Hi, we need a welding station on wheels: a six-axis cobot arm that runs the MIG seams, on a cart with its welder, cooler and wire feeder. It's for small fabrication shops with short batches and too few welders. We're a specialist maker selling through welding dealers, about 200 a year. A dealer has to be able to repair the arm joint by joint with our own parts, so I don't want to resell someone else's arm. Middle of the market: cost counts, but reliability comes first.

One person pushes it over level shop floors and through 1.2 m gangways. Keep it under 1.6 m long, handle included, and under 220 kg without wire and gas. For big jobs two people lift the arm off and stand it on the customer's steel workpiece, up to 1 m from the cart, with no drilling, so what they lift must stay under 35 kg. The arm carries 5 kg at the flange, torch included, reaches at least 800 mm, turns its joints at 180°/s and repeats within 0.2 mm at the wire. Tool face to ISO 9409-1-50-4-M6. Welders teach it by leading the torch by hand. Expect spatter, grinding dust and splashes, so IP54 for the arm.

Dealers already stock the other units: a 500 A three-phase welder (310 x 655 mm on the floor, 50 kg), a cooler (252 x 525 mm, 18 kg) for people who later fit a water-cooled torch, an open feeder (about 210 x 440 mm, 11 kg) and a gas-cooled torch with a 33 mm body, used at 350 A for 60 % of the time. The arm and controls run from a 230 V socket on 600 W. I want a stop on the cart and one the operator keeps beside him, plus somewhere to hang 15 kg of coiled lead.

---

## What loads the station

The main case is the arm stretched level with 5 kg at the flange and the last axis lying crosswise. The load alone asks 5 × 9.81 × 0.92 m = 45 N m of the shoulder. The links and the hose bring that to an estimated 124 N m. The same moment tries to tip the arm's foot and the cart.

## Three boxes and an arm on one cart

The units stand crosswise in a row: cabinet with the arm on top, cooler with the feeder on it, then the welder by the handle. That takes 385 + 126 + 252 + 7 + 310 = 1,080 mm of a 1,150 mm frame. The 126 mm gap holds the spare cable and the hose's end. The control panels of welder, cooler and feeder face one long side.

- Units lengthwise, in line: 385 + 126 + 525 + 655 = 1,691 mm, over the limit before any handle.
- Welder and cooler lengthwise, side by side: they fit between the rails, but need 385 + 126 + 655 = 1,166 mm, and their panels face the handle or the cabinet.

The side rails are 40 × 50 × 2 box tube. Half the station's weight at mid-span gives 930 N × 1.035 m / 4 = 241 N m, or 51 MPa. With the arm stretched sideways, the other 160 kg or so hold the cart down with 160 × 9.81 × 0.27 m = 424 N m against 124.

## Standing on steel without drilling

Bolts need threads in the customer's work, and an electromagnet lets go in a power cut. So the arm stands on four switchable permanent magnets, 230 mm apart, under an 8 mm stainless plate. At 680 N each they resist 4 × 680 × 0.136 m = 370 N m of tipping. The cabinet's top is 8 mm steel, because thin sheet saturates under the poles.

Turning is the weaker direction. Over paint I reckon on 640 N a foot and a friction of 0.2: 4 × 640 × 0.2 × 0.163 m = 83 N m. The controller therefore holds the base joint to 60 N m, and that joint has a lighter brake, 0.8 × 101 = 81 N m. On level steel it carries no weight, so it can afford one. In a stop the rotor's inertia takes about 29 % of that, so 58 N m reach the feet.

The magnets touch the workpiece, which carries weld current, and the plate is screwed to them. A 4 mm laminate disc, sleeved bolts and insulating dowels keep the arm apart from it.

## Six joints from two sizes

A planetary gearbox with 3′ of play would let the wrist move 0.8 mm at 922 mm. Strain wave gears avoid that and leave the middle free for wires. Three large joints (117 mm) and three small ones (80 mm) keep the dealer's stock of parts short.

| Joint | Needed, estimated | Holds without end | Peak |
|---|---|---|---|
| Shoulder | 124 N m | 120 (motor: 1.6 × 101 × 0.75) | 150 |
| Elbow | 56 N m | 120 | 150 |
| Wrist 1 | 13 N m | 14 (gear's mean load) | 28 |

The large reducer allows 140 N m mean and 204 peak. A crossed roller bearing carries each output's tilting load. Twelve M4 screws on a 77 mm circle pass 12 × 3 kN × 0.15 × 38.5 mm = 208 N m by friction. Brakes hold 2 × 101 = 202 N m in the shoulder and elbow, and 30 N m in the wrist.

The upper arm is an 88 mm tube with an 8 mm wall, sized for stiffness: 124 N m bends it by at most 0.33 mrad over its 297 mm.

## Wires inside, hose outside

Two power wires and a CAN pair run through the hollow shafts from drive board to drive board. They are gripped on both sides of every joint, so a joint's turn never reaches a plug.

The torch hose is too thick for that and runs outside, in rings on ball joints. Its two 25 mm² cores carry 350 × √0.6 = 270 A, or 5.4 A/mm². They run hot, so the gas hose and the hose round the wire's liner are PTFE. Cores and hoses lie loose in the conduit and can wind round each other as the wrist turns.

## Torch and teach handle

The bar between flange and torch is also the handle that the welder leads, with six buttons in it. The holder puts the wire's tip 416 mm from the flange and 2 mm off the last axis, so turning that axis hardly moves the tip.

## Pieces and how they are made

At 200 stations a year there are 600 housings of each size. That pays for a pattern and a core box, but hardly for a die-casting tool; milling them from solid would cut most of the metal away.

| Pieces | Material | Process |
|---|---|---|
| Rails, posts, cross members | S235 box tube | sawn, welded |
| Deck, cabinet top and back | S235 sheet | laser-cut, welded |
| Handle; hooks | S235 tube; S355 rod | bent |
| Doors; louvred panels | DC01 | laser-cut and folded; punched |
| Magnet plate | stainless 304 | laser-cut, drilled, reamed |
| Insulating disc | phenolic laminate | milled |
| Base, elbow, housings | aluminium A356 | sand-cast, machined |
| Arm tubes, joint flanges, motor cases, caps, tool flange | aluminium 6061-T6 | turned, drilled |
| Motor shafts | steel C45 | turned, ground |
| Torch strut and clamp | aluminium 6061-T6 | milled |
| Cap gaskets; tube bands | NBR; silicone | cut from sheet; moulded |

Casting asks for 4 mm walls and 1.5 mm of stock on the machined ends. Motors, reducers, bearings, brakes, encoders, magnets, castors and controller are bought.

## Assembly and repair

The frame is welded and powder-coated, then fitted with castors, controller, doors and panels. Each joint is built up on the link that its output flange is screwed to: output flange, gear and bearing, then the motor as a finished cartridge. The housing slides over these and is screwed from the cap end, then the encoder's reader and the drive board go in. A dealer opens it the same way. The arm is bolted to its plate from below and set on the cabinet.

To move the arm to a workpiece, the spare cable comes off its hooks and two hand knobs open the hose's clamp.

## Check against the brief

| Target | Verdict |
|---|---|
| 5 kg at the flange | Missed for endless holding at full stretch: shoulder 124 N m against 120. Within its 150 N m peak for short spells. Beyond 800 mm the controller has to limit 5 kg to such spells. Not shown at 800 mm: the shoulder needs 124 × 800 / 922 = 108 N m with the arm straight, but up to 124 − 5 × 9.81 × 0.122 = 118 with only the wrist turned back. Wrist 1 is as close, 13 against 14. The links must be weighed, and a joint that falls short needs a stronger motor or gear |
| Reach 800 mm | Met: 425 + 395 + 102 = 922 mm, shoulder axis to last axis |
| 180°/s | To be tested under load: the motors' rated 3,000 rpm / 101 give only 178°/s, so the drives weaken the field of all six a little and take them to 30 × 101 = 3,030 rpm, or 180°/s. Missed for lifts with 5 kg at full stretch, which stay slower: they would take 124 N m × 3.14 rad/s / 0.75 = 519 W at the shoulder's motor, and the 600 W limit leaves 600 × 0.85 = 510 W for the whole arm. Whether slower lifts will do is still to be asked of the buyer |
| Repeats within 0.2 mm | To be tested |
| ISO tool face | Met: four M6 on 50 mm, 31.5 mm recess, 6 mm dowel |
| Under 1.6 m long | Met: 1,403 mm, door key to handle |
| 1.2 m gangway | Met with the arm folded: 907 mm over brake pedals turned outward |
| Under 220 kg | Not shown: an estimated 190 kg and 15 kg of hung lead make 205, without hose and cables. The whole has to be weighed |
| Lifted part under 35 kg | Not shown: about 30 kg, and 3 kg of hose, both estimated. If the scales say more than 35, the magnet plate must get lighter |
| Arm 1 m from the cart | Met on the side that the control panels face: 2.5 m of hose from feeder to upper arm, for about 1.4 m to the foot's middle. Other sides to be tested, as the hose must go round the units |
| Stands without drilling | Tipping met on thick flat steel: 370 N m against 124. Turning, paint and thin sheet to be tested; if the feet slip, they need stronger magnets |
| 230 V, 600 W | Not shown: the 10 A fuse passes 480 W, about 565 W from the mains at an assumed 85 %, and the controller's own use, yet to be measured, comes on top. Short peaks can go over, so the controller has to limit the draw to 600 W, at the price of slower lifts at full stretch |
| 350 A at 60 % | To be tested: core temperature |
| IP54 | To be tested, and spatter on seals and hose too |
| Two stops | Met: one in the cart's side, one in a corded box with a magnet |
| 15 kg of lead | Met: 132 of 355 MPa in a 12 mm S355 hook |
| Joint-by-joint repair | Met: joints open by screws. Only wrist 1's housing cannot be taken off the bonded forearm, and is replaced with it and the elbow casting |
| Dealers' units | Met: welder and cooler stand on the deck, the feeder on the cooler. The welder's body overhangs one side rail and clears it by only 1 mm |
| Pushed by one person, taught by hand | To be tested: both forces |
| Reliability | Not shown: the life of gears, bearings and hose has yet to be worked out |
| Cost | Not costed: prices of the bought parts are needed first |

Weak spots, all still open:

- A hard collision can turn the magnets, and the job must then be taught again. The controller needs a way to notice the shift before it welds on.
- Welder, cooler and feeder stand loose, so the cart is for level floors at a walk. The cooler with the feeder and 15 kg of wire tips in a stop of 110 / 355 = 0.31 g: half the width over its feet against the estimated height of its weight. A sudden stop can still throw the units off, so holding them safely is missed. Straps to the side rails have to hold the welder, and the cooler with the feeder; their anchors and their way past hoses and panels have yet to be worked out.
- The hose bends too tightly with the elbow folded far back. Programs keep the elbow's angle under +90°, but a stop for leading by hand is missing.
- The magnet plate limits the shoulder's forward lean, and the flange can meet the forearm near the ends of wrist 1's travel. A hand could be crushed there, so safe travel of these two joints is missed. The controller has to stop both earlier, also while the arm is led, at angles that leave room for a hand and have yet to be worked out. The model below has neither these stops nor the straps, and the station can't be released without them.
- The handle's grip, 795 mm up, is low for tall people. Its uprights have to be longer.

design.py (build123d, millimetres) builds the pieces and their assembly, and ends with product, the parts list, where each made piece names the folder of its shop programs. Part 1 of 5:

FILE: design.py
"""Cart-mounted welding station: a six-axis 5 kg collaborative arm on a magnetic base, with welder, cooler and wire feeder."""

import functools
import itertools
import math
from types import SimpleNamespace

from build123d import *


# ---- Cart
CART_L, CART_W = 1150, 720
RAIL_W, RAIL_H, TUBE_WALL, TUBE_R = 40, 50, 2, 4
FRAME_Z = 185  # underside of the rails
RAIL_TOP = FRAME_Z + RAIL_H
INNER_W = CART_W - 2 * RAIL_W
SIDE_Y = (CART_W - RAIL_W) / 2
DECK_T, DECK_Z = 3, 232
CROSS_X = (365, 640, 900)
CABINET_L, CABINET_Z = 385, 520
TOP_T, TOP_INSET, TOP_R = 8, 3, 8
POST_H = CABINET_Z - TOP_T - RAIL_W - RAIL_TOP
OPENING_Z = RAIL_TOP + POST_H / 2
BACK_T, BUSH_HOLE, BUSH_FLATS, CORD_D = 3, 14, 12.6, 8
BUSH_Y, BUSH_Z, TEACH_D = (-170, 160, 230, 290, 20), 370, 7  # arm, welder, mains, button box and teach handle cables; the last is thinner
PANEL_L, PANEL_H, PANEL_T, PANEL_SUNK = 301, 231, 1.5, 2
PANEL_SCREWS, PANEL_HOLE = (283, 211), 6.6
LOUVRE_L, LOUVRE_W, LOUVRE_H, LOUVRE_PITCH, LOUVRES = 78, 13, 4, 21.5, 7
STRIP_W, STRIP_T, POST_WALL = 22, 6, 4  # thick enough to tap
STOP_AT, ISOLATOR_AT, SWITCH_HOLE, SWITCH_KEY, SWITCH_DEPTH = (90, 55), (-90, 55), 22.3, (3.2, 24.1), 45  # in the far panel, IEC 60947-5-1 holes
DOOR_W, DOOR_H, DOOR_T, DOOR_LIP, DOOR_GAP = 317, 231, 2, 15, 1
DOOR_STOP, DOOR_STOP_Y = (100, 10, 10), 90  # bars behind the doors' lips
HINGE_L, HINGE_W, HINGE_T, KNUCKLE_D, HINGE_Z = 42, 42, 3, 9, 66
HINGE_HOLES = (13, 24)  # from the pin, apart along it
LOCK_X, LOCK_D, LOCK_FLATS, CAM_GAP = 20, 16, 13.5, 0.8
BOLT_AT, BOLT_HOLES, BOLT_D, KEEP_D, BOLT_AXIS, BOLT_THROW = (20, -64), (18, 31), 6, 8, 17, 14
PAD_L, PAD_W, PAD_T = 115, 100, 20
CASTOR_H, CASTOR_PLATE, CASTOR_HOLES, CASTOR_T = FRAME_Z - PAD_T, (100, 85), (80, 60), 3
WHEEL_D, WHEEL_W, WHEEL_RIM, WHEEL_HUB, AXLE_D, TRAIL, SWIVEL = 125, 34, 94, 44, 10, 38, -65
HANDLE_D, HANDLE_WALL, HANDLE_R, HANDLE_X = 32, 2, 60, 1088
HANDLE_RISE, HANDLE_SLANT, HANDLE_REACH = 435, 125, 150  # upright, 45 degree stretch (its rise), level stretch
GUSSET_L, GUSSET_H, GUSSET_T, GUSSET_NOSE = 44, 56, 3, 8  # behind each foot of the handle
HOOK_D, HOOK_Z, HOOK_R, HOOK_POINTS = 12, 505, 18, [(0, 0, 0), (155, 0, 0), (155, 0, 62)]
FAR_HOOK_Z, BOX_Z, BOX, BOX_PLATE, BOX_MAGNET = 440, 580, (64, 130, 56), (120, 40, 6), (32, 4)  # the button box and its cord hang on the handle's far upright
COIL_D, COIL_Y, COIL_Z, COIL_R, COIL_POINTS = 8, 20, (455, 415), 12, [(0, 0, 0), (70, 0, 0), (70, 0, 26)]  # hooks for the spare lengths of arm cable and teach lead
MOUNT_W, MOUNT_H, MOUNT_X, HOSE_MOUNT_AT = 19, 4.5, (600, 800, 1000), (460, 0)  # tie mounts for the button box's cord and the stowed end of the hose

# ---- Magnetic base
ARM_X, ARM_Y, BASE_CLOCK = 190, -178, 25  # from the socket to the first bolt
MAGNET_W, MAGNET_L, MAGNET_H, MAGNET_TOP, MAGNET_D = 42, 58, 38, 12, 30
MAGNET_WEB, MAGNET_RELIEF, SOLE_D, SOLE_DEEP = 1, 8, 38, 1.5  # the webs between a magnet's two poles, the reliefs that thin them, and the hollow of its sole
MAGNET_PITCH, MAGNET_SCREWS, COLLAR_D = 230, 42, 24
PLATE, PLATE_T, PLATE_R = 300, 8, 25
COUPLING_D, COUPLING_L, COUPLING_H, COUPLING_AT, PLATE_MOUNT_X = 15, 42, 9.5, (-8, 90), 62  # the teach lead parts on the plate, behind the base
INSULATOR_T = 4
PLATE_Z = CABINET_Z + MAGNET_H
ARM_Z = PLATE_Z + PLATE_T + INSULATOR_T

# ---- Arm
SHOULDER_Z, UPPER_ARM, FOREARM, FLANGE_OUT = 152, 425, 395, 100
POSE = (35, -69.5, -113, -104, 102, 0)
RANGES = ((-175, 175), (-265, 85), (-160, 160), (-265, 85), (-175, 175), (-175, 175))
SEAM, WALL, BLEND, NECK, STOCK = 0.4, 4, 8, 1, 1.5  # running gap, cast wall, radius at the branch, its waist, machining stock
SLIP, BOND, RECESS, WAVE_T = 0.04, 0.1, 1.5, 0.6  # play of a pilot and of a bonded spigot, depth of a pilot, room for a wave washer
GEAR_FIT, RELIEF, SEAL_FLOOR = 0.01, 0.6, 2  # play of the pilots that centre the gear, room behind its diaphragm, floor under the inner seal
GASKET_T, SQUEEZE, BOARD_T, CAP_T = 0.5, 0.2, 1.6, 1.5
TAIL_RELIEF = 0.8  # under the tail bearing's inner ring and seal

# A joint lies along z, from the face of the driven link at z = 0 to its cap; the branch points to +x. Heights are (from, to).
LARGE = SimpleNamespace(
    name="Large", size=25, d=117, length=139, axis=73, face=64, ring_t=4, cap_d=95, cap_pcd=106, cap_screw=(2.5, 8),
    pilot=56, pilot_h=4, pilot_deep=7, mouth=110, land=102, out_t=6, out_pcd=77, screws=12, clock=0, out_screw=(4, 35), out_seat=27.5,
    spline_d=85, spline=(6, 16), cup_d=63.4, race_d=89, inner=(16, 33), outer=(17, 35), gear_d=110, brim=(35, 38),
    pcd=100, screw=(4, 25), front=(38, 42), spigot=44, hub_d=50, ledge=(45, 50), ledge_d=89.5, case_d=89, floor=(72, 81),
    stator_d=85, stator_bore=63, stack=(50.5, 65.5), coil=5, rim=2.2, rotor_bore=51, lead_r=37.8, lead_d=7,
    bearing=(30, 42, 7), seal=(28, 37, 4), gear_seat=26, inner_seal=(25, 32, 4), tail=(20, 27, 4), tail_shoulder=25.4, dowel=(4, 10), dowel_at=105,
    bore=22, tube=(21, 2), brake_d=71, brake_h=14, brake_pcd=62, brake_screw=(3, 16),
    encoder_d=54, post_r=40.5, post=(3, 5.5, 20, 5), spacer=(3, 5.5, 6, 5), board_screw=(3, 5), board_d=90, board_hole=20, bundle=4,
    sockets={"J1": (33, 0), "J2": (-24, 0), "J3": (8, 33), "J4": (-12, -36), "J5": (3, -37), "J6": (-32.7, 0), "J7": (-19.5, -33)},
    amps=10, brake=2, brake_amps=0.2, rated=120, peak=150)
SMALL = SimpleNamespace(
    name="Small", size=14, d=80, length=104, axis=56, face=46, ring_t=3.5, cap_d=63, cap_pcd=71.5, cap_screw=(2, 6),
    pilot=30, pilot_h=3, pilot_deep=12, mouth=70, land=63, out_t=5, out_pcd=44, screws=8, clock=22.5, out_screw=(3, 25), out_seat=19.5,
    spline_d=50, spline=(5, 11.5), cup_d=35.6, race_d=53, inner=(11.5, 24), outer=(12, 25.5), gear_d=70, brim=(25.5, 28),
    pcd=64, screw=(3, 25), front=(28, 31), spigot=32.5, hub_d=31, ledge=(33.5, 38), ledge_d=56, case_d=55, floor=(52, 58.5),
    stator_d=50, stator_bore=35, stack=(37.5, 45.5), coil=4, rim=1.6, rotor_bore=26, lead_r=22, lead_d=4,
    bearing=(17, 26, 5), seal=(16, 22, 3), gear_seat=15, inner_seal=(14, 20, 3), tail=(10, 15, 4), tail_shoulder=14, dowel=(3, 8), dowel_at=0,
    bore=12, tube=(11, 1.5), brake_d=39, brake_h=10, brake_pcd=33, brake_screw=(2, 10),
    encoder_d=34, post_r=24, post=(2, 3.5, 15, 3), spacer=(2, 3.5, 5, 4), board_screw=(2, 4), board_d=57, board_hole=10, bundle=2.8,
    sockets={"J1": (20, 0), "J2": (-16, 0), "J3": (1.5, 21), "J4": (-7, -22), "J5": (2.5, -22)},
    amps=1.5, brake=0.3, brake_amps=0.1, rated=14, peak=28)
# Rated is what a joint holds without end. Large: the motor's 1.6 N m x 101 x 0.75, under the gear's mean load of 140. Small: the gear's mean load; the motor gives 16.
RATIO, JOINT_SPEED = 101, 180  # flexspline held, circular spline driven
BASE_BRAKE = 0.8  # N m, by lighter springs: the base holds no weight, and a stop without power must not turn the plate on its magnets
AIR_GAP, FLEX_WALL, SLOTS, POLES, HUB_TEETH = 0.6, 0.5, 18, 20, 12
POST_CLOCK, BRAKE_CLOCK, LEAD_ANGLE = 60, 30, 120
TOOL_BUNDLE = 2.4  # the bus from the last joint to the tool board
THERMISTOR_ANGLE, THERMISTOR_HOLE = 240, 3  # the way for the leads of the large motors' thermistors
FET_Y, FET_PITCH, GAP_PAD = 22, 21, (58, 7, 2.5)  # the large board's three half bridges, and the pad under them as it is squeezed
SHELF_T, SINK_FOOT, SINK_Y, SINK_R, SINK_SCREW, SINK_SCREW_X, SINK_SEAT = 3, (22, 8), 40, 6.5, (3, 25), 6, 20  # their heat sink
MARK_D, MARK_DEEP, MARK_Z = 2.5, 0.8, 4  # zero marks, on both sides of each seam

BASE_D, BASE_PCD, BASE_RIM, BASE_NECK, BASE_WALL, BASE_ROOF = 149, 132, 24, 72, 7, 10
BASE_H = SHOULDER_Z - LARGE.axis
BASE_THREAD, SOCKET_Z, SOCKET_FACE, CLIP_H = 19, 13, 73, 48  # the foot is bolted from under the plate
BASE_DOWEL, BASE_DOWEL_DEEP, SLEEVE_T, BASE_WASHER = (8, 20), 8.5, 4, (8.4, 15, 1.6)
SLEEVE_L, SLEEVE_HOLE, BOLT_CAP_H, BOLT_CAP_T = 11, 10.2, 14, 0.9
UPPER_D, UPPER_BORE = 88, 72
UPPER_L = UPPER_ARM - 2 * LARGE.face
UPPER_FLANGE, UPPER_FLANGE_T, UPPER_PCD, DOWEL_SLOT = 109, 5, 99, 0.6  # one dowel of each pair sits in a hole, the other in a slot this much longer
BAND_H, BAND_CROWN = 24, 1.3
ELBOW_OUT = 77
SPIGOT_D, SPIGOT_BORE, SPIGOT_L, FOREARM_BORE, BRANCH_THREAD = 75, 64, 18, 70, 12
FOREARM_L = FOREARM - ELBOW_OUT - SMALL.face
PLUG_D, PLUG_L, PLUG_FLOOR, PIN_D = 71, 32, 6.5, 3
PLUG_SCREW, PLUG_ANGLES, PLUG_SEAT = (4, 6), (60, 180, 300), (4, 2)
PLUG_SCREW_AT, PLUG_DRAW = 9, 0.3  # from the seam; the seats lie this much nearer to it, which is more than both drillings stray
COLLAR_H, LIGHT_H, TOOL_ROOM, TOOL_PCD, TOOL_BOARD_D = 15, 2.5, 61, 71, 57
LAND_D, LAND_Z, TOOL_PILOT, TOOL_DOWEL_AT = 76, COLLAR_H + LIGHT_H + 0.1, (64, 2.5), 285  # the flange's metal seat inside the light ring
WINDOW_W, WINDOW_ANGLES = 8, (45, 165, 225, 345)  # through which the lamps reach the ring
TOOL_SOCKETS = {"J1": (15, 0), "J2": (-11, 17), "J3": (-17, -3)}
FLANGE_H = FLANGE_OUT - SMALL.axis
BOSS_D, BOSS_H, RECESS_D, FLANGE_PCD, FLANGE_THREAD, DOWEL_DEEP = 63, 5, 31.5, 50, 8.5, 8.3  # ISO 9409-1-50-4-M6
TOOL_FLOOR, BUTTON_Z, BUTTON_ANGLE, TOOL_SOCKET_ANGLE, SPOT_FACE = 32, 26, 180, 90, 38

# ---- Torch, from the flange's face; +x points away from the wrist
ADAPTER_D, ADAPTER_H, ADAPTER_SUNK, STRUT_W, STRUT_ROOT, STRUT_SCREW_X, FOOT_T = 70, 18, 9, 24, (-10, 22), 7, 20
BACK_SCREW_X, BACK_SCREW_SEAT, SEAT_SCREW_Z, SEAT_SCREW_SEAT, HOLDER_DOWEL, DOWEL_SUNK = -2, 11, 11, 12, (4, 10), 5.5
BUTTONS, BUTTON_FIRST, BUTTON_PITCH, BUTTON_D = 6, 33, 16, 8  # along the strut, which is the teach handle
ROOM_W, ROOM_FLOOR, COVER_W, COVER_T, COVER_SCREWS = 14, 3, 22, 3, (48, 18)  # its hollow and cover
CLAMP_AT, TORCH_TILT = (100, 140), 8
CLAMP_W, CLAMP_H, CLAMP_BACK, CLAMP_FRONT, CLAMP_SLIT, CLAMP_SUNK, CLAMP_SCREWS = 52, 38, 30, 22, 1.5, 12, (42, 20)
TORCH_D, NECK_D, NECK_BEND, NECK_AT, NECK_OUT, NOZZLE_D, NOZZLE_L = 33, 16, 26, 167, 126, 20, 46
CONDUIT_BORE = 22
CONDUIT_D = 29  # bore of the closed rings, whose liners press into the ribs of the conduit
HOLDERS = ((UPPER_D, 148, 95, 8, 0), (SMALL.d, 114, 84, -47, -9))  # tube, place along it, angle round it; turn and nod of the conduit's ring on its ball
ANCHOR_AT, ANCHOR_TURN = (-235, 55), 50  # the hose's clamp on the cabinet's back
LINER_T, STRAP_T, STRAP_W, STRAP_BOSS, EAR_T, EAR_NUT, KEEPER = 3, 1.5, 20, 8, 3, 5, (6, 12, 5)
BALL_D, BALL_Z, SOCKET_D, SOCKET_TOP, BALL_THREAD = 11, 9, 16, 20, 8  # the ball joint between band and ring

# ---- Welding equipment and controller
COOLER_X, COOLER_W, COOLER_Y, COOLER_H = 637, 252, (-207, 300), 316
WELDER_X, WELDER_W, WELDER_Y, WELDER_H = 925, 310, (-307, 332), 567
FEEDER_X, FEEDER_W, HUB_AT, HUB_L = 664, 206, (231, 208), 112  # for a D300 spool to ISO 544, 103 wide
CONNECTOR_AT, CONNECTOR_D, CONNECTOR_L = (491, 125), 40, 110  # where the torch hose's end lies on the deck
POWER_PIN_L, POWER_COLLAR, WIRE_GUIDE_D = 21, 6, 4  # the pin reaches under the socket's clamp bolt; its collar; the wire's way from the rolls to the pin
CONTROLLER_AT, CONTROLLER = (170, 0), (180, 320, 100)
EARTH_AT, EARTH_BAR, EARTH_PITCH, PANEL_EARTH_AT, WASHER_T, LUG_T = (290, 230), (70, 20, 10), 25, (-90, -30), 0.6, 0.8

PITCH = {2: 0.4, 2.5: 0.45, 3: 0.5, 4: 0.7, 5: 0.8, 6: 1, 8: 1.25, 10: 0.75, 16: 1.5}
CLEAR = {2: 2.4, 2.5: 2.9, 3: 3.4, 4: 4.5, 5: 5.5, 6: 6.6, 8: 9}
HEAD = {2: 3.8, 2.5: 4.5, 3: 5.5, 4: 7, 5: 8.5, 6: 10, 8: 13}
NYLON_NUT = {4: (7, 3.2, 5), 5: (8, 4.7, 6.2)}  # across flats, height of the hexagon, height in all
KEY = {2: 1.5, 2.5: 2, 3: 2.5, 4: 3, 5: 4, 6: 5, 8: 6}
UP, DOWN = (Align.CENTER, Align.CENTER, Align.MIN), (Align.CENTER, Align.CENTER, Align.MAX)
CUT, FLIP = Mode.SUBTRACT, Rot(180, 0, 0)


# ---- Sketches and features that many pieces share
def polar(r, angle, z=0):
    return (r * math.cos(math.radians(angle)), r * math.sin(math.radians(angle)), z)


def circle_of(pcd, count, z=0, start=0):
    return [Pos(*polar(pcd / 2, start + 360 * k / count, z)) for k in range(count)]


def corners_of(length, width, z=0):
    return [Pos(a * length / 2, b * width / 2, z) for a in (-1, 1) for b in (-1, 1)]


def chamfered(points):
    """The corners of an outline; a third number on a corner is its chamfer."""
    out = []
    for k, p in enumerate(points):
        if len(p) == 2:
            out.append(p)
            continue
        for q in (points[k - 1], points[(k + 1) % len(points)]):
            share = p[2] / math.dist(p[:2], q[:2])
            out.append((p[0] + (q[0] - p[0]) * share, p[1] + (q[1] - p[1]) * share))
    return out


def outline(points, plane=Plane.XZ, radius=0):
    points = chamfered(points)
    turn = sum(a[0] * b[1] - a[1] * b[0] for a, b in zip(points, points[1:] + points[:1]))
    with BuildSketch(plane) as sketch:
        Polygon(*(points if turn > 0 else points[::-1]), align=None)
        if radius:
            fillet(sketch.vertices(), radius)
    return sketch.sketch


def ring(bore, d, z0, z1):
    return outline([(bore / 2, z0), (d / 2, z0), (d / 2, z1), (bore / 2, z1)])


def holes(places, d, depth):
    """Holes that run down -z from each place."""
    with Locations(*places):
        Cylinder(d / 2, depth, align=DOWN, mode=CUT)


def tapped(places, d, depth):
    """Blind threads, drilled two pitches deeper."""
    holes(places, d, depth)
    holes(places, d - PITCH[d], depth + 2 * PITCH[d])


def reamed(places, d, depth):
    """Blind, and drilled a millimetre deeper."""
    holes(places, d, depth)
    holes(places, d - 0.2, depth + 1)


def slot_ends(at, toward):
    """Where a second dowel's hole is drawn out to, along the line to the first dowel or the pilot."""
    x, y, _ = Plane(at).to_local_coords(toward.position)
    return [at * Pos(Vector(x, y).normalized() * side * DOWEL_SLOT / 2) for side in (-1, 1)]


def slotted(at, toward, d, depth):
    with BuildSketch(Plane(at)) as slot:
        SlotCenterPoint((0, 0), Plane(at).to_local_coords(slot_ends(at, toward)[1].position), d)
    extrude(slot.sketch, -depth, mode=CUT)


def studs(places, d, height):
    with Locations(*places):
        Cylinder(d / 2, height, align=UP)


def block(x, y, z, mode=Mode.ADD):
    with Locations((min(x), min(y), min(z))):
        Box(abs(x[1] - x[0]), abs(y[1] - y[0]), abs(z[1] - z[0]), align=Align.MIN, mode=mode)


def bent(points, radius, d, wall=0):
    """Rod or tube bent through the points."""
    with BuildPart() as rod:
        with BuildLine() as path:
            FilletPolyline(*points, radius=radius)
        with BuildSketch(Plane(points[0], z_dir=Vector(points[1]) - Vector(points[0]))):
            Circle(d / 2)
            if wall:
                Circle(d / 2 - wall, mode=CUT)
        sweep(path=path.wire())
    return rod.part


def turned(points):
    with BuildPart() as piece:
        revolve(outline(points), Axis.Z)
    return piece.part


# ---- Joint modules: each function makes the piece for the size LARGE or SMALL
def branch(j):
    """The branch's face on a housing, z outward."""
    return Pos(j.face, 0, j.axis) * Rot(0, 90, 0)


def rim_z(j):
    return j.length - j.ring_t - GASKET_T * (1 - SQUEEZE)


def reader_z(j):
    return j.floor[1] + j.post[2]


def board_z(j):
    return reader_z(j) + BOARD_T + j.spacer[2]


def output_holes(j, z=0):
    return circle_of(j.out_pcd, j.screws, z, j.clock)


def housing_holes(j, z):
    return circle_of(j.pcd, j.screws, z, j.clock)


def cap_holes(j, z):
    return circle_of(j.cap_pcd, 4, z, 45)


def post_holes(j, z):
    return circle_of(2 * j.post_r, 3, z, POST_CLOCK)


def brake_holes(j, z):
    return circle_of(j.brake_pcd, 3, z, BRAKE_CLOCK)


def upper_arm_holes(z=0):
    return circle_of(UPPER_PCD, 12, z, 15)


def dowel_deep(j):
    return j.dowel[1] / 2 + 0.5


def ledge_face(j):
    return j.pcd + HEAD[j.screw[0]] + 1


def output_dowel(j, z=0):
    return [Pos(*polar(j.out_pcd / 2, j.dowel_at, z))]


def upper_arm_dowels(z=0):
    return circle_of(UPPER_PCD, 2, z, 90)


def zero_marks(j, z=MARK_Z, angles=(0, 180)):
    return [Rot(0, 0, a) * Pos(j.d / 2, 0, z) * Rot(0, 90, 0) for a in angles]


def housing_marks(j):
    """Two on the barrel for its own joint, and one on the branch for the next."""
    return zero_marks(j) + [branch(j) * at for at in zero_marks(j, -MARK_Z, [90])]


def housing_skin(j, stock=0):
    """The barrel with its blended branch; stock lengthens the three machined ends."""
    over = 20
    with BuildPart() as skin:
        with Locations((0, 0, -over)):
            Cylinder(j.d / 2, j.length + 2 * over, align=UP, rotation=(0, 0, 180))
        with Locations(Plane.YZ * Pos(0, j.axis)):
            Cone(j.d / 2 - NECK, j.d / 2 + NECK * over / j.face, j.face + over, align=UP, rotation=(0, 0, 90))
        fillet(skin.edges().filter_by(GeomType.BSPLINE), BLEND)
        block((-j.d, j.face + stock), (-j.d, j.d), (SEAM - stock, rim_z(j) + stock), Mode.INTERSECT)
    return skin.part


def housing_room(j):
    """The cored hollow, round the ledge for the gear unit and four lugs for the cap."""
    inside, over = j.d / 2 - WALL, 3 * STOCK
    lug = j.cap_d / 2 - 0.5
    with BuildPart() as room:
        revolve(outline([(0, -over), (j.mouth / 2 - STOCK, -over), (j.mouth / 2 - STOCK, j.ledge[0]), (inside, j.ledge[0]), (inside, rim_z(j) + over), (0, rim_z(j) + over)], Plane.XZ.rotated((0, 0, 180))), Axis.Z)
        with Locations(Plane.YZ * Pos(0, j.axis)):
            Cylinder(inside - 1.5 * NECK, inside - 0.5, align=UP)
            Cylinder(j.pilot / 2 - STOCK, j.face + over, align=UP)
        revolve(ring(j.ledge_d - 2 * STOCK, 2 * j.d, j.ledge[0] - STOCK, j.ledge[1] + 1), Axis.Z, mode=CUT)
        with Locations((0, 0, rim_z(j) - 10)):
            with PolarLocations(lug, 4, 45):
                Box(10, 8, 20, align=(Align.MIN, Align.CENTER, Align.MIN), mode=CUT)
    return room.part


def make_housing(j):
    with BuildPart() as housing:
        add(housing_skin(j))
        add(housing_room(j), mode=CUT)
        revolve(outline([(0, SEAM), (j.mouth / 2 + 0.5, SEAM), (j.mouth / 2, SEAM + 0.5), (j.mouth / 2, j.ledge[0]), (j.ledge_d / 2, j.ledge[0]),
                         (j.ledge_d / 2, j.ledge[1]), (ledge_face(j) / 2, j.ledge[1]), (ledge_face(j) / 2, j.ledge[1] + 2), (0, j.ledge[1] + 2)]), Axis.Z, mode=CUT)
        holes(housing_holes(j, j.ledge[1]), CLEAR[j.screw[0]], 6)
        tapped(cap_holes(j, rim_z(j)), j.cap_screw[0], j.cap_screw[1] - 1)
        holes([branch(j)], j.pilot, j.pilot_deep)
        with Locations(branch(j)):
            Cone(j.pilot / 2, j.pilot / 2 + 0.5, 0.5, align=DOWN, mode=CUT)
        if j is LARGE:
            tapped([branch(j) * at for at in output_holes(j) + upper_arm_holes()], 4, BRANCH_THREAD)
            reamed([branch(j) * at for at in upper_arm_dowels()], j.dowel[0], dowel_deep(j))
        else:
            tapped([branch(j) * at for at in output_holes(j)], 3, 6.5)
        reamed([branch(j) * at for at in output_dowel(j)], j.dowel[0], dowel_deep(j))
        holes(housing_marks(j), MARK_D, MARK_DEEP)
    return housing.part


def output_flange_outline(j):
    socket, seal = j.tail[0] / 2 + 0.01, j.inner_seal[1] / 2
    return [(socket, -j.pilot_h, 0.3), ((j.pilot - SLIP) / 2, -j.pilot_h, 0.5), ((j.pilot - SLIP) / 2, 0), (j.land / 2 + 1.5, 0), (j.land / 2 + 1.5, 1),
            (j.land / 2, 1), (j.land / 2, j.out_t + RECESS, 0.5), (j.spline_d / 2, j.out_t + RECESS, 0.3), (j.spline_d / 2, j.out_t),
            (seal, j.out_t, 0.3), (seal, SEAL_FLOOR), (socket, SEAL_FLOOR, 0.2)]


def make_output_flange(j):
    with BuildPart() as flange:
        revolve(outline(output_flange_outline(j)), Axis.Z)
        holes(output_holes(j, j.out_t), CLEAR[j.out_screw[0]], j.out_t)
        holes(output_dowel(j, j.out_t), j.dowel[0], j.out_t)
    return flange.part


def shaft_end(j):
    return reader_z(j) - 2.5


def tail_z(j):
    return shaft_end(j) - j.tail[2]


def output_tube_outline(j):
    """One seat is bonded in the output flange up to its shoulder; the other slides into the tail bearing."""
    r, bore, seat, low, high = j.tube[0] / 2, j.tube[0] / 2 - j.tube[1], (j.tail[0] - GEAR_FIT) / 2, -j.pilot_h, reader_z(j) + 3
    return [(bore, low, 0.4), (seat, low, 0.3), (seat, SEAL_FLOOR), (r, SEAL_FLOOR), (r, tail_z(j) - 1), (seat, tail_z(j) - 1), (seat, high, 0.3), (bore, high, 0.4)]


def make_output_tube(j):
    """Shields the wires from the motor shaft and carries the joint's angle back to the encoder."""
    return turned(output_tube_outline(j))


def make_output_seal(j):
    r, lip, top = j.land / 2 - 0.3, j.mouth / 2, j.out_t - 0.5
    return turned([(r, 1), (r + 2, 1), (r + 2, 2.6), (lip, 1.4), (lip, 2.2), (r + 2, top), (r, top)])


def make_circular_spline(j):
    with BuildPart() as spline:
        revolve(ring(j.cup_d + 0.4, j.spline_d - GEAR_FIT, *j.spline), Axis.Z)
        holes(output_holes(j, j.spline[1]), CLEAR[j.out_screw[0]], j.spline[1])
    return spline.part


def make_flexspline(j):
    r, rim, (low, high) = j.cup_d / 2, (j.gear_d - GEAR_FIT) / 2, j.brim
    with BuildPart() as hat:
        revolve(outline([(r - FLEX_WALL, j.spline[0] + 0.5), (r, j.spline[0] + 0.5), (r, high - FLEX_WALL), (j.race_d / 2, high - FLEX_WALL), (j.race_d / 2, low),
                         (rim, low), (rim, high), (r - FLEX_WALL, high)]), Axis.Z)
        holes(housing_holes(j, high), CLEAR[j.screw[0]], high - low)
    return hat.part


def shaft_seat(j):
    return j.bearing[0] - 0.2


def make_wave_generator(j):
    r, bore, low, high = j.cup_d / 2 - FLEX_WALL - 0.15, j.gear_seat / 2, j.spline[0] + 1, j.spline[1]
    return turned([(bore, low), (r, low, 0.3), (r, high, 0.3), (r - 1.2, high), (r - 1.2, high - 1), (0.78 * r, high - 1), (0.78 * r, high), (bore, high, 0.2)])


def raceway(j, r):
    """The V in which the crossed rollers run, at radius r."""
    mid = (j.outer[0] + j.inner[1]) / 2
    return [(r, mid - 2), (r + 2, mid), (r, mid + 2)]


def make_roller_inner_ring(j):
    r, bore, (low, high) = j.race_d / 2 - 0.1, j.cup_d / 2 + 0.6, j.inner
    with BuildPart() as inner:
        revolve(outline([(bore, low), (j.spline_d / 2, low), (j.spline_d / 2, low - RECESS, 0.3), (r, low - RECESS), *raceway(j, r), (r, high), (bore, high)]), Axis.Z)
        holes(output_holes(j, high), CLEAR[j.out_screw[0]], high)
        holes(output_holes(j, high), HEAD[j.out_screw[0]] + 0.4, high - j.out_seat)
    return inner.part


def make_roller_outer_ring(j):
    r, rim, (low, high) = j.race_d / 2, (j.gear_d - GEAR_FIT) / 2, j.outer
    with BuildPart() as outer:
        revolve(outline([(r, low), *raceway(j, r), (r, high), (rim, high, 0.3), (rim, low, 0.3)]), Axis.Z)
        holes(housing_holes(j, high), j.screw[0], high - low)
    return outer.part


def bearing_seat(j):
    """Journal k5, bore H6, width. Only the inner rings are tight: the front outer ring is bonded, and the rear one floats against a wave washer."""
    bore, d, width = j.bearing
    return bore + 0.01, d + 0.02, width


def seal_z(j):
    return j.spigot - j.bearing[2] - j.seal[2] - 0.5


def front_flange_outline(j):
    """Its rim is centred in the same bore of the housing as the output bearing."""
    (_, d, width), (low, high), nose, (track, seal, _) = bearing_seat(j), j.front, seal_z(j) - 1.2, j.seal
    rim, spigot = (j.gear_d - GEAR_FIT) / 2, (j.stator_d + 0.05 - SLIP) / 2
    return [(track / 2 + 1, nose), (j.hub_d / 2, nose, 0.5), (j.hub_d / 2, low), (rim, low, 0.3), (rim, high, 0.3), (spigot, high), (spigot, j.spigot, 0.3),
            (d / 2, j.spigot, 0.4), (d / 2, j.spigot - width), (seal / 2 + 1, j.spigot - width), (seal / 2, j.spigot - width - 0.5), (seal / 2, seal_z(j)), (track / 2 + 1, seal_z(j))]


def make_front_flange(j):
    with BuildPart() as flange:
        revolve(outline(front_flange_outline(j)), Axis.Z)
        revolve(ring(j.hub_d, j.race_d, j.front[0], j.front[0] + RELIEF), Axis.Z, mode=CUT)  # the flexspline's diaphragm warps here
        holes(housing_holes(j, j.front[1]), CLEAR[j.screw[0]], 5)
    return flange.part


def motor_case_outline(j):
    d, width, low, seat = bearing_seat(j)[1], j.bearing[2] + WAVE_T, j.front[1], j.stator_d / 2 + 0.025
    rim, pilot, step = j.gear_d / 2 - 0.25, (j.ledge_d - SLIP) / 2, j.stator_d / 2 - j.rim + 1
    return [(seat, low, 0.3), (rim, low, 0.3), (rim, j.ledge[0], 0.5), (pilot, j.ledge[0]), (pilot, j.ledge[1]), (j.case_d / 2, j.ledge[1] + 1.5), (j.case_d / 2, j.floor[1], 0.5),
            (d / 2 - 1.5, j.floor[1]), (d / 2 - 1.5, j.floor[0] + width), (d / 2, j.floor[0] + width), (d / 2, j.floor[0], 0.4), (step, j.floor[0]), (step, j.stack[1]), (seat, j.stack[1])]


def make_motor_case(j):
    top = j.floor[1]
    with BuildPart() as case:
        revolve(outline(motor_case_outline(j)), Axis.Z)
        holes(housing_holes(j, j.ledge[0]), CLEAR[j.screw[0]], 5)
        tapped(post_holes(j, top) + brake_holes(j, top), j.post[0], j.post[3] + 1)
        holes([Pos(*polar(j.lead_r, LEAD_ANGLE, top))], j.lead_d, top - j.floor[0])
        if j is LARGE:
            tapped(sink_holes(top), SINK_SCREW[0], j.post[3] + 1)
            holes([Pos(*polar(j.lead_r, THERMISTOR_ANGLE, top))], THERMISTOR_HOLE, top - j.floor[0])
    return case.part


def motor_shaft_outline(j):
    """It steps down toward both ends, so that nothing is pressed over a seal's track. The wave generator goes on 0.02 tight to its shoulder,
    the brake's hub to the rear bearing; rotor, encoder ring and tail bearing are bonded. The tail bearing's shoulder touches its outer ring only."""
    journal, seat, gear, rotor, tail = bearing_seat(j)[0] / 2, shaft_seat(j) / 2 + 0.01, j.gear_seat / 2 + 0.01, j.rotor_bore / 2 - 0.015, j.tail[1] / 2 + 0.01
    nose, track, low, front, collar = j.inner_seal[0] / 2, j.seal[0] / 2, SEAL_FLOOR + 0.4, j.spigot - j.bearing[2], j.stack[0] - 2
    return [(j.bore / 2, low), (nose, low, 0.3), (nose, j.spline[0] + 0.5), (gear, j.spline[0] + 1), (gear, j.spline[1]), (track, j.spline[1], 0.2), (track, front - 0.5), (journal, front),
            (journal, j.spigot), (journal + 1.2, j.spigot), (journal + 1.2, collar - 1.5), (rotor + 1.5, collar - 1.5), (rotor + 1.5, collar), (rotor, collar),
            (rotor, j.stack[1] + 2, 0.5), (journal + 1.2, j.stack[1] + 2), (journal + 1.2, j.floor[0]), (journal, j.floor[0]), (journal, j.floor[0] + j.bearing[2] - 0.5),
            (seat, j.floor[0] + j.bearing[2]), (seat, shaft_end(j), 0.2), (tail, shaft_end(j), 0.2), (tail, tail_z(j)),
            (j.tail_shoulder / 2, tail_z(j)), (j.tail_shoulder / 2, tail_z(j) - TAIL_RELIEF), (j.bore / 2, tail_z(j) - TAIL_RELIEF)]


def make_motor_shaft(j):
    return turned(motor_shaft_outline(j))


def make_stator(j):
    with BuildPart() as stack:
        revolve(outline([(j.stator_bore / 2, j.stack[0]), (j.stator_d / 2, j.stack[0]), (j.stator_d / 2, j.stack[1], 0.3), (j.stator_bore / 2, j.stack[1])]), Axis.Z)
        with Locations((0, 0, j.stack[0])):
            with PolarLocations(j.stator_bore / 2, SLOTS, 10):
                Box(2.4, 1.2, j.stack[1] - j.stack[0], align=UP, mode=CUT)
    return stack.part


def make_windings(j):
    inner, outer = j.stator_bore / 2 + 1.3, j.stator_d / 2 - j.rim
    with BuildPart() as coils:
        for root, tip in ((j.stack[0], j.stack[0] - j.coil), (j.stack[1], j.stack[1] + j.coil)):
            revolve(outline([(inner, root), (outer, root), (outer, tip, 0.8), (inner, tip, 0.8)]), Axis.Z)
            with Locations((0, 0, tip)):
                with PolarLocations((inner + outer) / 2, SLOTS, 10):
                    Box(outer - inner + 2, 1, 1.5 * j.coil, mode=CUT)
    return coils.part


def make_rotor(j):
    r, low, high = j.stator_bore / 2 - AIR_GAP, j.stack[0] - 2, j.stack[1] + 2
    with BuildPart() as rotor:
        revolve(outline([(j.rotor_bore / 2, low, 0.4), (r, low), (r, high), (j.rotor_bore / 2, high)]), Axis.Z)
        with Locations((0, 0, low)):
            with PolarLocations(r, POLES, 9):
                Box(4, 0.5, high - low, align=UP, mode=CUT)
    return rotor.part


def ball_track(size, play):
    bore, d, width = size
    r, ridge = (bore + d) / 4 + play, min(1, (d - bore) / 9)
    return [(r, 0), (r, width / 2 - ridge), (r + ridge, width / 2), (r, width / 2 + ridge), (r, width)]


def make_bearing_inner_ring(size):
    bore, d, width = size
    return turned([(bore / 2, 0, 0.2), *ball_track(size, -0.05), (bore / 2, width, 0.2)])


def make_bearing_outer_ring(size):
    bore, d, width = size
    return turned([(d / 2, 0, 0.2), *ball_track(size, 0.05), (d / 2, width, 0.2)])


def make_wave_washer(j):
    """Twice as high when free; drawn flat as fitted"""
    r = j.bearing[1] / 2 - 0.2
    return turned([(r - 1.8, 0), (r, 0), (r, WAVE_T), (r - 1.8, WAVE_T)])


def make_shaft_seal(size):
    r, d, width = size[0] / 2, *size[1:]
    return turned([(r + 0.8, 0), (d / 2, 0, 0.4), (d / 2, width), (r + 0.6, width), (r, 0.6 * width), (r, 0.4 * width)])


def brake_seat(j):
    return j.floor[1] + j.brake_screw[1] - j.post[3]


def make_brake(j):
    """Counter plate, armature and coil body, round the friction disc."""
    low, r, bore, pocket = j.floor[1], j.brake_d / 2, shaft_seat(j) / 2 + 2.5, j.brake_pcd / 2 - 2
    top = low + j.brake_h
    with BuildPart() as brake:
        revolve(outline([(bore, low), (r, low), (r, low + 1.2), (r - 0.6, low + 1.2), (r - 0.6, low + 3.4), (r, low + 3.4), (r, top, 0.4), (bore, top),
                         (bore, low + 3.4), (pocket, low + 3.4), (pocket, low + 1.2), (bore, low + 1.2)]), Axis.Z)
        holes(brake_holes(j, top), CLEAR[j.brake_screw[0]], j.brake_h)
        holes(brake_holes(j, top), HEAD[j.brake_screw[0]] + 0.4, top - brake_seat(j))
    return brake.part


def hub_spline(j, play):
    r = shaft_seat(j) / 2 + 1.3
    with BuildSketch(Plane.XY.offset(j.floor[1] + 0.5)) as spline:
        Circle(r + play)
        with PolarLocations(r, HUB_TEETH):
            Rectangle(1.6 + 2 * play, r / 4 + 2 * play)
    return spline.sketch


def make_brake_hub(j):
    """Pressed on until it meets the rear bearing's inner ring."""
    low, top, bore = j.floor[0] + j.bearing[2], j.floor[1] + j.brake_h + 0.5, shaft_seat(j) / 2
    with BuildPart() as hub:
        extrude(hub_spline(j, 0), 4)
        studs(heights(low), 2 * bore + 2.6, top - low)
        holes(heights(top), 2 * bore, top - low)
    return hub.part


def make_brake_disc(j):
    """Floats on the hub's teeth, so that the armature clamps both its faces; drawn released."""
    with BuildPart() as disc:
        studs(heights(j.floor[1] + 1.3), j.brake_pcd - 5, 2)
        extrude(hub_spline(j, 0.03), 4, mode=CUT)
    return disc.part


def make_motor_encoder_ring(j):
    low, top, bore, recess = j.floor[1] + j.brake_h + 0.5, reader_z(j) - 1, shaft_seat(j) / 2 + 0.04, shaft_seat(j) / 2 + 4
    return turned([(bore, low), (j.encoder_d / 2, low), (j.encoder_d / 2, top), (recess, top), (recess, top - 1.5), (bore, top - 1.5)])


def ring_screw(j):
    return Pos(j.tail[0] / 2 + 3, 0, reader_z(j) + 1) * Rot(0, 90, 0)


def make_joint_encoder_ring(j):
    """Rests on the tail bearing's inner ring, and is held on the tube by a set screw."""
    top, bore, r = reader_z(j) - 1, j.tail[0] / 2, shaft_seat(j) / 2 + 3.5
    with BuildPart() as disc:
        revolve(outline([(bore, shaft_end(j)), (bore + 1, shaft_end(j)), (bore + 1, top - 1.1), (r, top - 1.1), (r, top), (bore + 3, top), (bore + 3, top + 4), (bore, top + 4)]), Axis.Z)
        holes([ring_screw(j)], 2, 4)
    return disc.part


def make_encoder_reader(j):
    z = reader_z(j)
    with BuildPart() as reader:
        revolve(ring(j.tail[0] + 7, j.encoder_d + 3, z, z + BOARD_T), Axis.Z)
        with BuildSketch(Plane.XY.offset(z)):
            with PolarLocations((j.post_r + j.encoder_d / 2) / 2, 3, POST_CLOCK):
                SlotCenterToCenter(j.post_r - j.encoder_d / 2, j.post[1] + 2.5)
        extrude(amount=BOARD_T)
        holes(post_holes(j, z + BOARD_T), CLEAR[j.post[0]], BOARD_T)
        with Locations((j.encoder_d / 2 - 2.5, 0, z), (-shaft_seat(j) / 2 - 2, 0, z)):  # a sensor chip over each ring
            Box(3, 4, 0.7, align=DOWN)
    return reader.part


def make_drive_board(j):
    with BuildPart() as board:
        revolve(ring(j.board_hole, j.board_d, 0, BOARD_T), Axis.Z)
        holes(post_holes(j, BOARD_T), j.post[0] + 0.2, BOARD_T)
    return board.part


def sink_top():
    return board_z(LARGE) - GAP_PAD[2]


def sink_holes(z):
    return [Pos(side * SINK_SCREW_X, SINK_Y, z) for side in (-1, 1)]


def make_heat_sink():
    """Its shelf reaches over the encoder to the transistors. Its foot stands in heat paste on the motor case, which twelve screws clamp to the housing."""
    low, top, (length, width, _) = LARGE.floor[1], sink_top(), GAP_PAD
    with BuildPart() as sink:
        with BuildSketch(Plane.XY.offset(top)) as shelf:
            with Locations((0, FET_Y)):
                Rectangle(length, width)
                Rectangle(SINK_FOOT[0], SINK_Y + SINK_FOOT[1] / 2 - FET_Y, align=(Align.CENTER, Align.MIN))
            fillet(shelf.vertices().group_by(Axis.Y)[1].sort_by(Axis.X)[1:3], SINK_R)
        extrude(amount=-SHELF_T)
        with Locations((0, SINK_Y, low)):
            Box(*SINK_FOOT, top - low, align=UP)
        holes(sink_holes(top), CLEAR[SINK_SCREW[0]], top - low)
        holes(sink_holes(top), HEAD[SINK_SCREW[0]] + 0.5, top - low - SINK_SEAT)
    return sink.part


def make_gap_pad():
    """Lies against the board and flows round the six transistors; their hollows are left out"""
    with BuildPart() as pad:
        Box(*GAP_PAD, align=UP)
    return pad.part


def make_bus_grommet(j, bundle):
    """Split; it closes on the wires as it is pushed into the board, and keeps their twist from the plug."""
    r, bore = j.board_hole / 2, bundle / 2
    return turned([(bore, -0.8, 0.4), (r + 0.5, -0.8, 0.5), (r + 0.5, 0), (r, 0), (r, BOARD_T), (r + 0.5, BOARD_T), (r + 0.5, BOARD_T + 1), (bore, BOARD_T + 1, 0.6)])


def rim_r(j):
    """The middle of the gap between board and housing."""
    return (j.board_d + j.d - 2 * WALL) / 4


def make_edge_clip(j):
    """Its jaws grip the board's rim, and its eye the wires that come from the branch."""
    edge = j.board_d / 2
    with BuildPart() as clip:
        block((edge - 1.5, rim_r(j)), (-2, 2), (-0.8, BOARD_T + 0.8))
        studs([Pos(rim_r(j), 0, -0.8)], j.bundle + 2, BOARD_T + 1.6)
        holes([Pos(rim_r(j), 0, BOARD_T + 0.8)], j.bundle, BOARD_T + 1.6)
        holes(heights(BOARD_T), j.board_d, BOARD_T)
    return clip.part


def make_gasket(j):
    with BuildPart() as gasket:
        revolve(ring(j.cap_d, j.d - 1, 0, GASKET_T), Axis.Z)
        holes(cap_holes(j, GASKET_T), CLEAR[j.cap_screw[0]], GASKET_T)
    return gasket.part


def cap_outline(j):
    r = j.cap_d / 2 - 0.1
    return [(r - 1.5, 0), (r + 1.5, 0), (r + 1.5, 1.2, 0.3), (r, 1.2), (r, j.ring_t, 0.3), (0, j.ring_t), (0, j.ring_t - CAP_T), (r - 1.5, j.ring_t - CAP_T)]


def make_cap(j):
    return turned(cap_outline(j))


def cap_ring_outline(j):
    r = j.cap_d / 2
    return [(r + 1.5, 0), (j.d / 2, 0), (j.d / 2, j.ring_t, 1.5), (r, j.ring_t, 0.3), (r, 1.2, 0.3), (r + 1.5, 1.2)]


def make_cap_ring(j):
    size = j.cap_screw[0]
    with BuildPart() as rim:
        revolve(outline(cap_ring_outline(j)), Axis.Z)
        holes(cap_holes(j, j.ring_t), CLEAR[size], j.ring_t)
        holes(cap_holes(j, j.ring_t), HEAD[size] + 0.4, size)
    return rim.part


# ---- Links
def base_holes(z=0, start=BASE_CLOCK):
    return circle_of(BASE_PCD, 4, z, start)


def base_dowels(z=0, start=BASE_CLOCK):
    return circle_of(BASE_PCD, 2, z, start + 45)


BASE_SOCKET = Pos(SOCKET_FACE, 0, SOCKET_Z) * Rot(0, 90, 0)
BASE_MARK = [at * Pos(0, 0, 0.2) for at in zero_marks(LARGE, BASE_H - MARK_Z, [0])]
BASE_EARTH = Pos(*polar(LARGE.out_pcd / 2, 15, BASE_H - BASE_ROOF)) * FLIP
BASE_CLIP = Pos(*polar(LARGE.out_pcd / 2, -15, BASE_H - BASE_ROOF)) * FLIP


def base_skin(stock=0):
    r, neck = BASE_D / 2, LARGE.d / 2
    with BuildPart() as skin:
        with BuildSketch(Plane.XZ) as bell:
            Polygon((0, -stock), (r + stock / 40, -stock), (r - BASE_RIM / 40, BASE_RIM), (neck + 0.2, BASE_NECK), (neck - stock / 35, BASE_H + stock), (0, BASE_H + stock), align=None)
            fillet(bell.vertices().filter_by_position(Axis.Y, BASE_RIM, BASE_NECK), 30)
        revolve(axis=Axis.Z)
    return skin.part


def base_room():
    r, roof = BASE_D / 2 - BASE_WALL, BASE_H - BASE_ROOF
    with BuildPart() as room:
        revolve(outline([(0, -4), (r, -4), (r - 1, BASE_RIM), (LARGE.d / 2 - WALL, roof, 3), (0, roof)]), Axis.Z)
        with Locations(*base_holes(-5)):  # bosses for the bolts' threads
            Cone(8.5, 10, BASE_H, align=UP, mode=CUT)
        with Locations(*base_dowels(-5)):  # and for the dowels
            Cone(7, 8.5, BASE_H, align=UP, mode=CUT)
    return room.part

def make_base():
    with BuildPart() as base:
        add(base_skin())
        add(base_room(), mode=CUT)
        holes([Pos(0, 0, BASE_H)], LARGE.pilot, BASE_ROOF)
        with Locations((0, 0, BASE_H)):
            Cone(LARGE.pilot / 2, LARGE.pilot / 2 + 0.5, 0.5, align=DOWN, mode=CUT)
        holes(output_holes(LARGE, BASE_H), 4, BASE_ROOF)
        reamed(output_dowel(LARGE, BASE_H), LARGE.dowel[0], dowel_deep(LARGE))
        reamed([at * FLIP for at in base_dowels()], BASE_DOWEL[0], BASE_DOWEL_DEEP)
        holes(BASE_MARK, MARK_D, MARK_DEEP + 0.2)
        holes([BASE_EARTH, BASE_CLIP], 5, BASE_ROOF)
        tapped([at * FLIP for at in base_holes()], 8, BASE_THREAD)
        holes([BASE_SOCKET * Pos(0, 0, 3)], 22, 3)
        holes([BASE_SOCKET], 16, 10)
    return base.part


def upper_arm_outline():
    r, rim, t = UPPER_D / 2, UPPER_FLANGE / 2, UPPER_FLANGE_T
    return [(UPPER_BORE / 2, 0), (rim, 0), (rim, t), (r, t, 1), (r, UPPER_L - t, 1), (rim, UPPER_L - t), (rim, UPPER_L), (UPPER_BORE / 2, UPPER_L)]


def make_upper_arm():
    with BuildPart() as tube:
        revolve(outline(upper_arm_outline()), Axis.Z)
        holes(upper_arm_holes(UPPER_FLANGE_T) + upper_arm_holes(UPPER_L), CLEAR[4], UPPER_FLANGE_T)
        for z in (UPPER_FLANGE_T, UPPER_L):
            hole, slot = upper_arm_dowels(z)
            holes([hole], LARGE.dowel[0], UPPER_FLANGE_T)
            slotted(slot, hole, LARGE.dowel[0], UPPER_FLANGE_T)
    return tube.part


def band_skin():
    """One cone from the housing to the tube, crowned a little over the flange's screws."""
    foot, lip = Vector(LARGE.d / 2 + 0.5, 0), Vector(UPPER_D / 2 + 1, BAND_H)
    with BuildPart() as skin:
        with BuildSketch(Plane.XZ):
            with BuildLine():
                SagittaArc(foot, lip, -BAND_CROWN)
                Polyline(lip, (0, BAND_H), (0, 0), foot)
            make_face()
        revolve(axis=Axis.Z)
    return skin.part


def band_room():
    tube, grip = UPPER_D / 2 - 0.9, UPPER_FLANGE / 2 - 1.1  # stretched by 2 % onto tube and flange
    return turned([(0, 0), (grip, 0), (grip, UPPER_FLANGE_T), (grip - 0.2, UPPER_FLANGE_T + 4.2), (tube, BAND_H - 3), (tube, BAND_H), (0, BAND_H)])


def make_band():
    with BuildPart() as band:
        add(band_skin())
        add(band_room(), mode=CUT)
    return band.part


def elbow_body(wall=0):
    """A quarter bend that narrows from the large joint to the forearm."""
    big, small = LARGE.d / 2, SMALL.d / 2
    with BuildPart() as bend:
        for angle in range(0, 91, 15):
            c, s, _ = polar(1, angle)
            inner = Vector(ELBOW_OUT - (ELBOW_OUT - big) * c, 0, -(LARGE.face - small) * s)
            across, radius = Vector(c, 0, s), small + (big - small) * c * c
            with BuildSketch(Plane(inner - across * radius, x_dir=across, z_dir=(s, 0, -c))):
                Circle(radius - wall)
        loft()
    return bend.part


FOREARM_START = Pos(ELBOW_OUT, 0, -LARGE.face) * Rot(0, 90, 0)
ELBOW_MARK = zero_marks(LARGE, -MARK_Z, [90])


def forearm_pins():
    return [Rot(0, 0, a) * Pos(SMALL.d / 2, 0, SPIGOT_L / 2) * Rot(0, 90, 0) for a in (90, 270)]


def elbow_room():
    with BuildPart() as room:
        add(elbow_body(WALL + 0.5))
        holes([Pos(0, 0, 1)], 2 * LARGE.d, BASE_ROOF + 1)
        block((ELBOW_OUT - 5, ELBOW_OUT + 1), (-LARGE.d, LARGE.d), (-2 * LARGE.d, 0), CUT)
        studs([Pos(0, 0, -BASE_ROOF - 2)], LARGE.pilot - 2 * STOCK, BASE_ROOF + 7)
        studs([FOREARM_START * Pos(0, 0, -7)], SPIGOT_BORE, SPIGOT_L + 12)
    return room.part


def make_elbow():
    r = (SPIGOT_D - BOND) / 2
    with BuildPart() as elbow:
        add(elbow_body())
        add(FOREARM_START * turned([(0, -1), (r, -1), (r, SPIGOT_L, 0.5), (0, SPIGOT_L)]))
        add(elbow_room(), mode=CUT)
        holes([Pos()], LARGE.pilot, BASE_ROOF + 1)
        Cone(LARGE.pilot / 2, LARGE.pilot / 2 + 0.5, 0.5, align=DOWN, mode=CUT)
        holes(output_holes(LARGE), 4, BASE_ROOF + 1)
        reamed(output_dowel(LARGE), LARGE.dowel[0], dowel_deep(LARGE))
        holes(ELBOW_MARK, MARK_D, MARK_DEEP + 0.5)
        holes([FOREARM_START * at for at in forearm_pins()], PIN_D, 10)
    return elbow.part


def forearm_outline():
    r, seat, plug, bore, deep = SMALL.d / 2, SPIGOT_D / 2, PLUG_D / 2, FOREARM_BORE / 2, SPIGOT_L + 1
    return [(seat, 0, 0.5), (r, 0, 0.3), (r, FOREARM_L, 0.3), (plug, FOREARM_L, 0.5), (plug, FOREARM_L - PLUG_L - 1), (bore, FOREARM_L - PLUG_L - 2), (bore, deep + 3), (seat, deep)]


def plug_screws(z, sense=1):
    return [Rot(0, 0, 90 + sense * (90 - a)) * Pos(SMALL.d / 2, 0, z) * Rot(0, 90, 0) for a in PLUG_ANGLES]


def forearm_screws():
    return plug_screws(FOREARM_L - PLUG_SCREW_AT)


def make_forearm():
    with BuildPart() as tube:
        revolve(outline(forearm_outline()), Axis.Z)
        holes(forearm_pins(), PIN_D, 5)
        holes(forearm_screws(), PLUG_SCREW[0], 6)
    return tube.part


def forearm_plug_outline():
    r, pilot = (PLUG_D - BOND) / 2, (SMALL.pilot - SLIP) / 2
    return [(pilot - 2.5, -SMALL.pilot_h, 0.5), (pilot, -SMALL.pilot_h, 0.5), (pilot, 0), (r, 0, 0.3), (r, PLUG_L, 0.5), (r - 5.5, PLUG_L, 0.5), (r - 5.5, PLUG_FLOOR), (pilot - 2.5, PLUG_FLOOR, 1)]


def plug_seats():
    """The screws' points bear on one flank of these, and so draw the housing against the tube's end while the bond cures; they stay in as its safeguard."""
    return [at * Pos(0, 0, (PLUG_D - BOND - SMALL.d) / 2) for at in plug_screws(PLUG_SCREW_AT - PLUG_DRAW, -1)]


def make_forearm_plug():
    """Bonded into the forearm with structural epoxy, as the elbow is. The wrist comes off by the first wrist joint's housing screws, from its cap end."""
    with BuildPart() as plug:
        revolve(outline(forearm_plug_outline()), Axis.Z)
        holes(output_holes(SMALL, PLUG_FLOOR), CLEAR[3], PLUG_FLOOR)
        holes(output_dowel(SMALL, PLUG_FLOOR), SMALL.dowel[0], PLUG_FLOOR)
        with Locations(*[at * Pos(0, 0, 0.2) for at in plug_seats()]):
            Cone(0.3, PLUG_SEAT[0] / 2 + 0.2, PLUG_SEAT[1] - 0.1, align=DOWN, mode=CUT)
        holes(plug_seats(), 1, PLUG_SEAT[1] + 0.7)
    return plug.part


# ---- Tool end: z runs from the sixth joint's seam out to the flange's face
DOWEL = Pos(-FLANGE_PCD / 2, 0, 0)
COLLAR_DOWEL = [Pos(*polar(SMALL.out_pcd / 2, -SMALL.dowel_at))]


def tool_holes(z):
    return circle_of(TOOL_PCD, 6, z, 15)


def tool_port(angle):
    return Rot(0, 0, angle) * Pos(SPOT_FACE, 0, BUTTON_Z) * Rot(0, 90, 0)


def flange_holes(z):
    return circle_of(FLANGE_PCD, 4, z, 45)


def tool_dowel(z):
    return [Pos(*polar(TOOL_PCD / 2 - 0.5, TOOL_DOWEL_AT, z))]


def wrist_collar_outline():
    r, floor, pilot, top = SMALL.d / 2, COLLAR_H - SMALL.spacer[2], (TOOL_PILOT[0] - SLIP / 2) / 2, LAND_Z + TOOL_PILOT[1] - 0.3
    return [(SMALL.pilot / 2, 0, 0.5), (r, 0, 0.3), (r, COLLAR_H), (LAND_D / 2, COLLAR_H), (LAND_D / 2, LAND_Z, 0.3), (pilot, LAND_Z), (pilot, top, 0.4), (TOOL_ROOM / 2, top),
            (TOOL_ROOM / 2, floor), (SMALL.pilot / 2, floor, 0.5)]


def tool_posts(z):
    return circle_of(2 * SMALL.post_r, 2, z, 90)


def make_wrist_collar():
    floor = COLLAR_H - SMALL.spacer[2]
    with BuildPart() as collar:
        revolve(outline(wrist_collar_outline()), Axis.Z)
        holes(output_holes(SMALL, floor), 3, floor)
        tapped(tool_posts(floor), 2, 5)
        tapped(tool_holes(LAND_Z), 3, 9.5)
        reamed(tool_dowel(LAND_Z) + [at * FLIP for at in COLLAR_DOWEL], SMALL.dowel[0], dowel_deep(SMALL))
        holes(zero_marks(SMALL, MARK_Z, [0]), MARK_D, MARK_DEEP)
        with Locations(*[Rot(0, 0, a) * Pos(TOOL_PCD / 2, 0, COLLAR_H + 0.3) for a in WINDOW_ANGLES]):
            Box(14, WINDOW_W, LAND_Z, align=UP, mode=CUT)
    return collar.part


def make_light_ring():
    """Lies unloaded between collar and flange, bedded in clear silicone."""
    with BuildPart() as light:
        revolve(ring(LAND_D + 0.3, SMALL.d, 0, LIGHT_H), Axis.Z)
    return light.part


def tool_flange_outline():
    r, step, (pilot, deep) = SMALL.d / 2, FLANGE_H - BOSS_H, TOOL_PILOT
    return [(pilot / 2, LAND_Z, 0.3), (r, LAND_Z), (r, step, 0.8), (BOSS_D / 2, step), (BOSS_D / 2, FLANGE_H, 0.5), (RECESS_D / 2, FLANGE_H, 0.5), (RECESS_D / 2, FLANGE_H - 6),
            (0, FLANGE_H - 6), (0, TOOL_FLOOR), (TOOL_ROOM / 2, TOOL_FLOOR), (TOOL_ROOM / 2, LAND_Z + deep), (pilot / 2, LAND_Z + deep)]


def make_tool_flange():
    step, ports = FLANGE_H - BOSS_H, [tool_port(BUTTON_ANGLE), tool_port(TOOL_SOCKET_ANGLE)]
    with BuildPart() as flange:
        revolve(outline(tool_flange_outline()), Axis.Z)
        holes(tool_holes(step), CLEAR[3], step)
        holes(tool_holes(step), 6, 4.5)
        tapped(flange_holes(FLANGE_H), 6, FLANGE_THREAD)
        reamed([DOWEL * Pos(0, 0, FLANGE_H)], 6, DOWEL_DEEP)
        slotted(tool_dowel(LAND_Z)[0] * FLIP, Pos(0, 0, LAND_Z), SMALL.dowel[0], dowel_deep(SMALL))
        holes([at * Pos(0, 0, 3) for at in ports], 15, 3)
        holes(ports, 10, 10)
    return flange.part
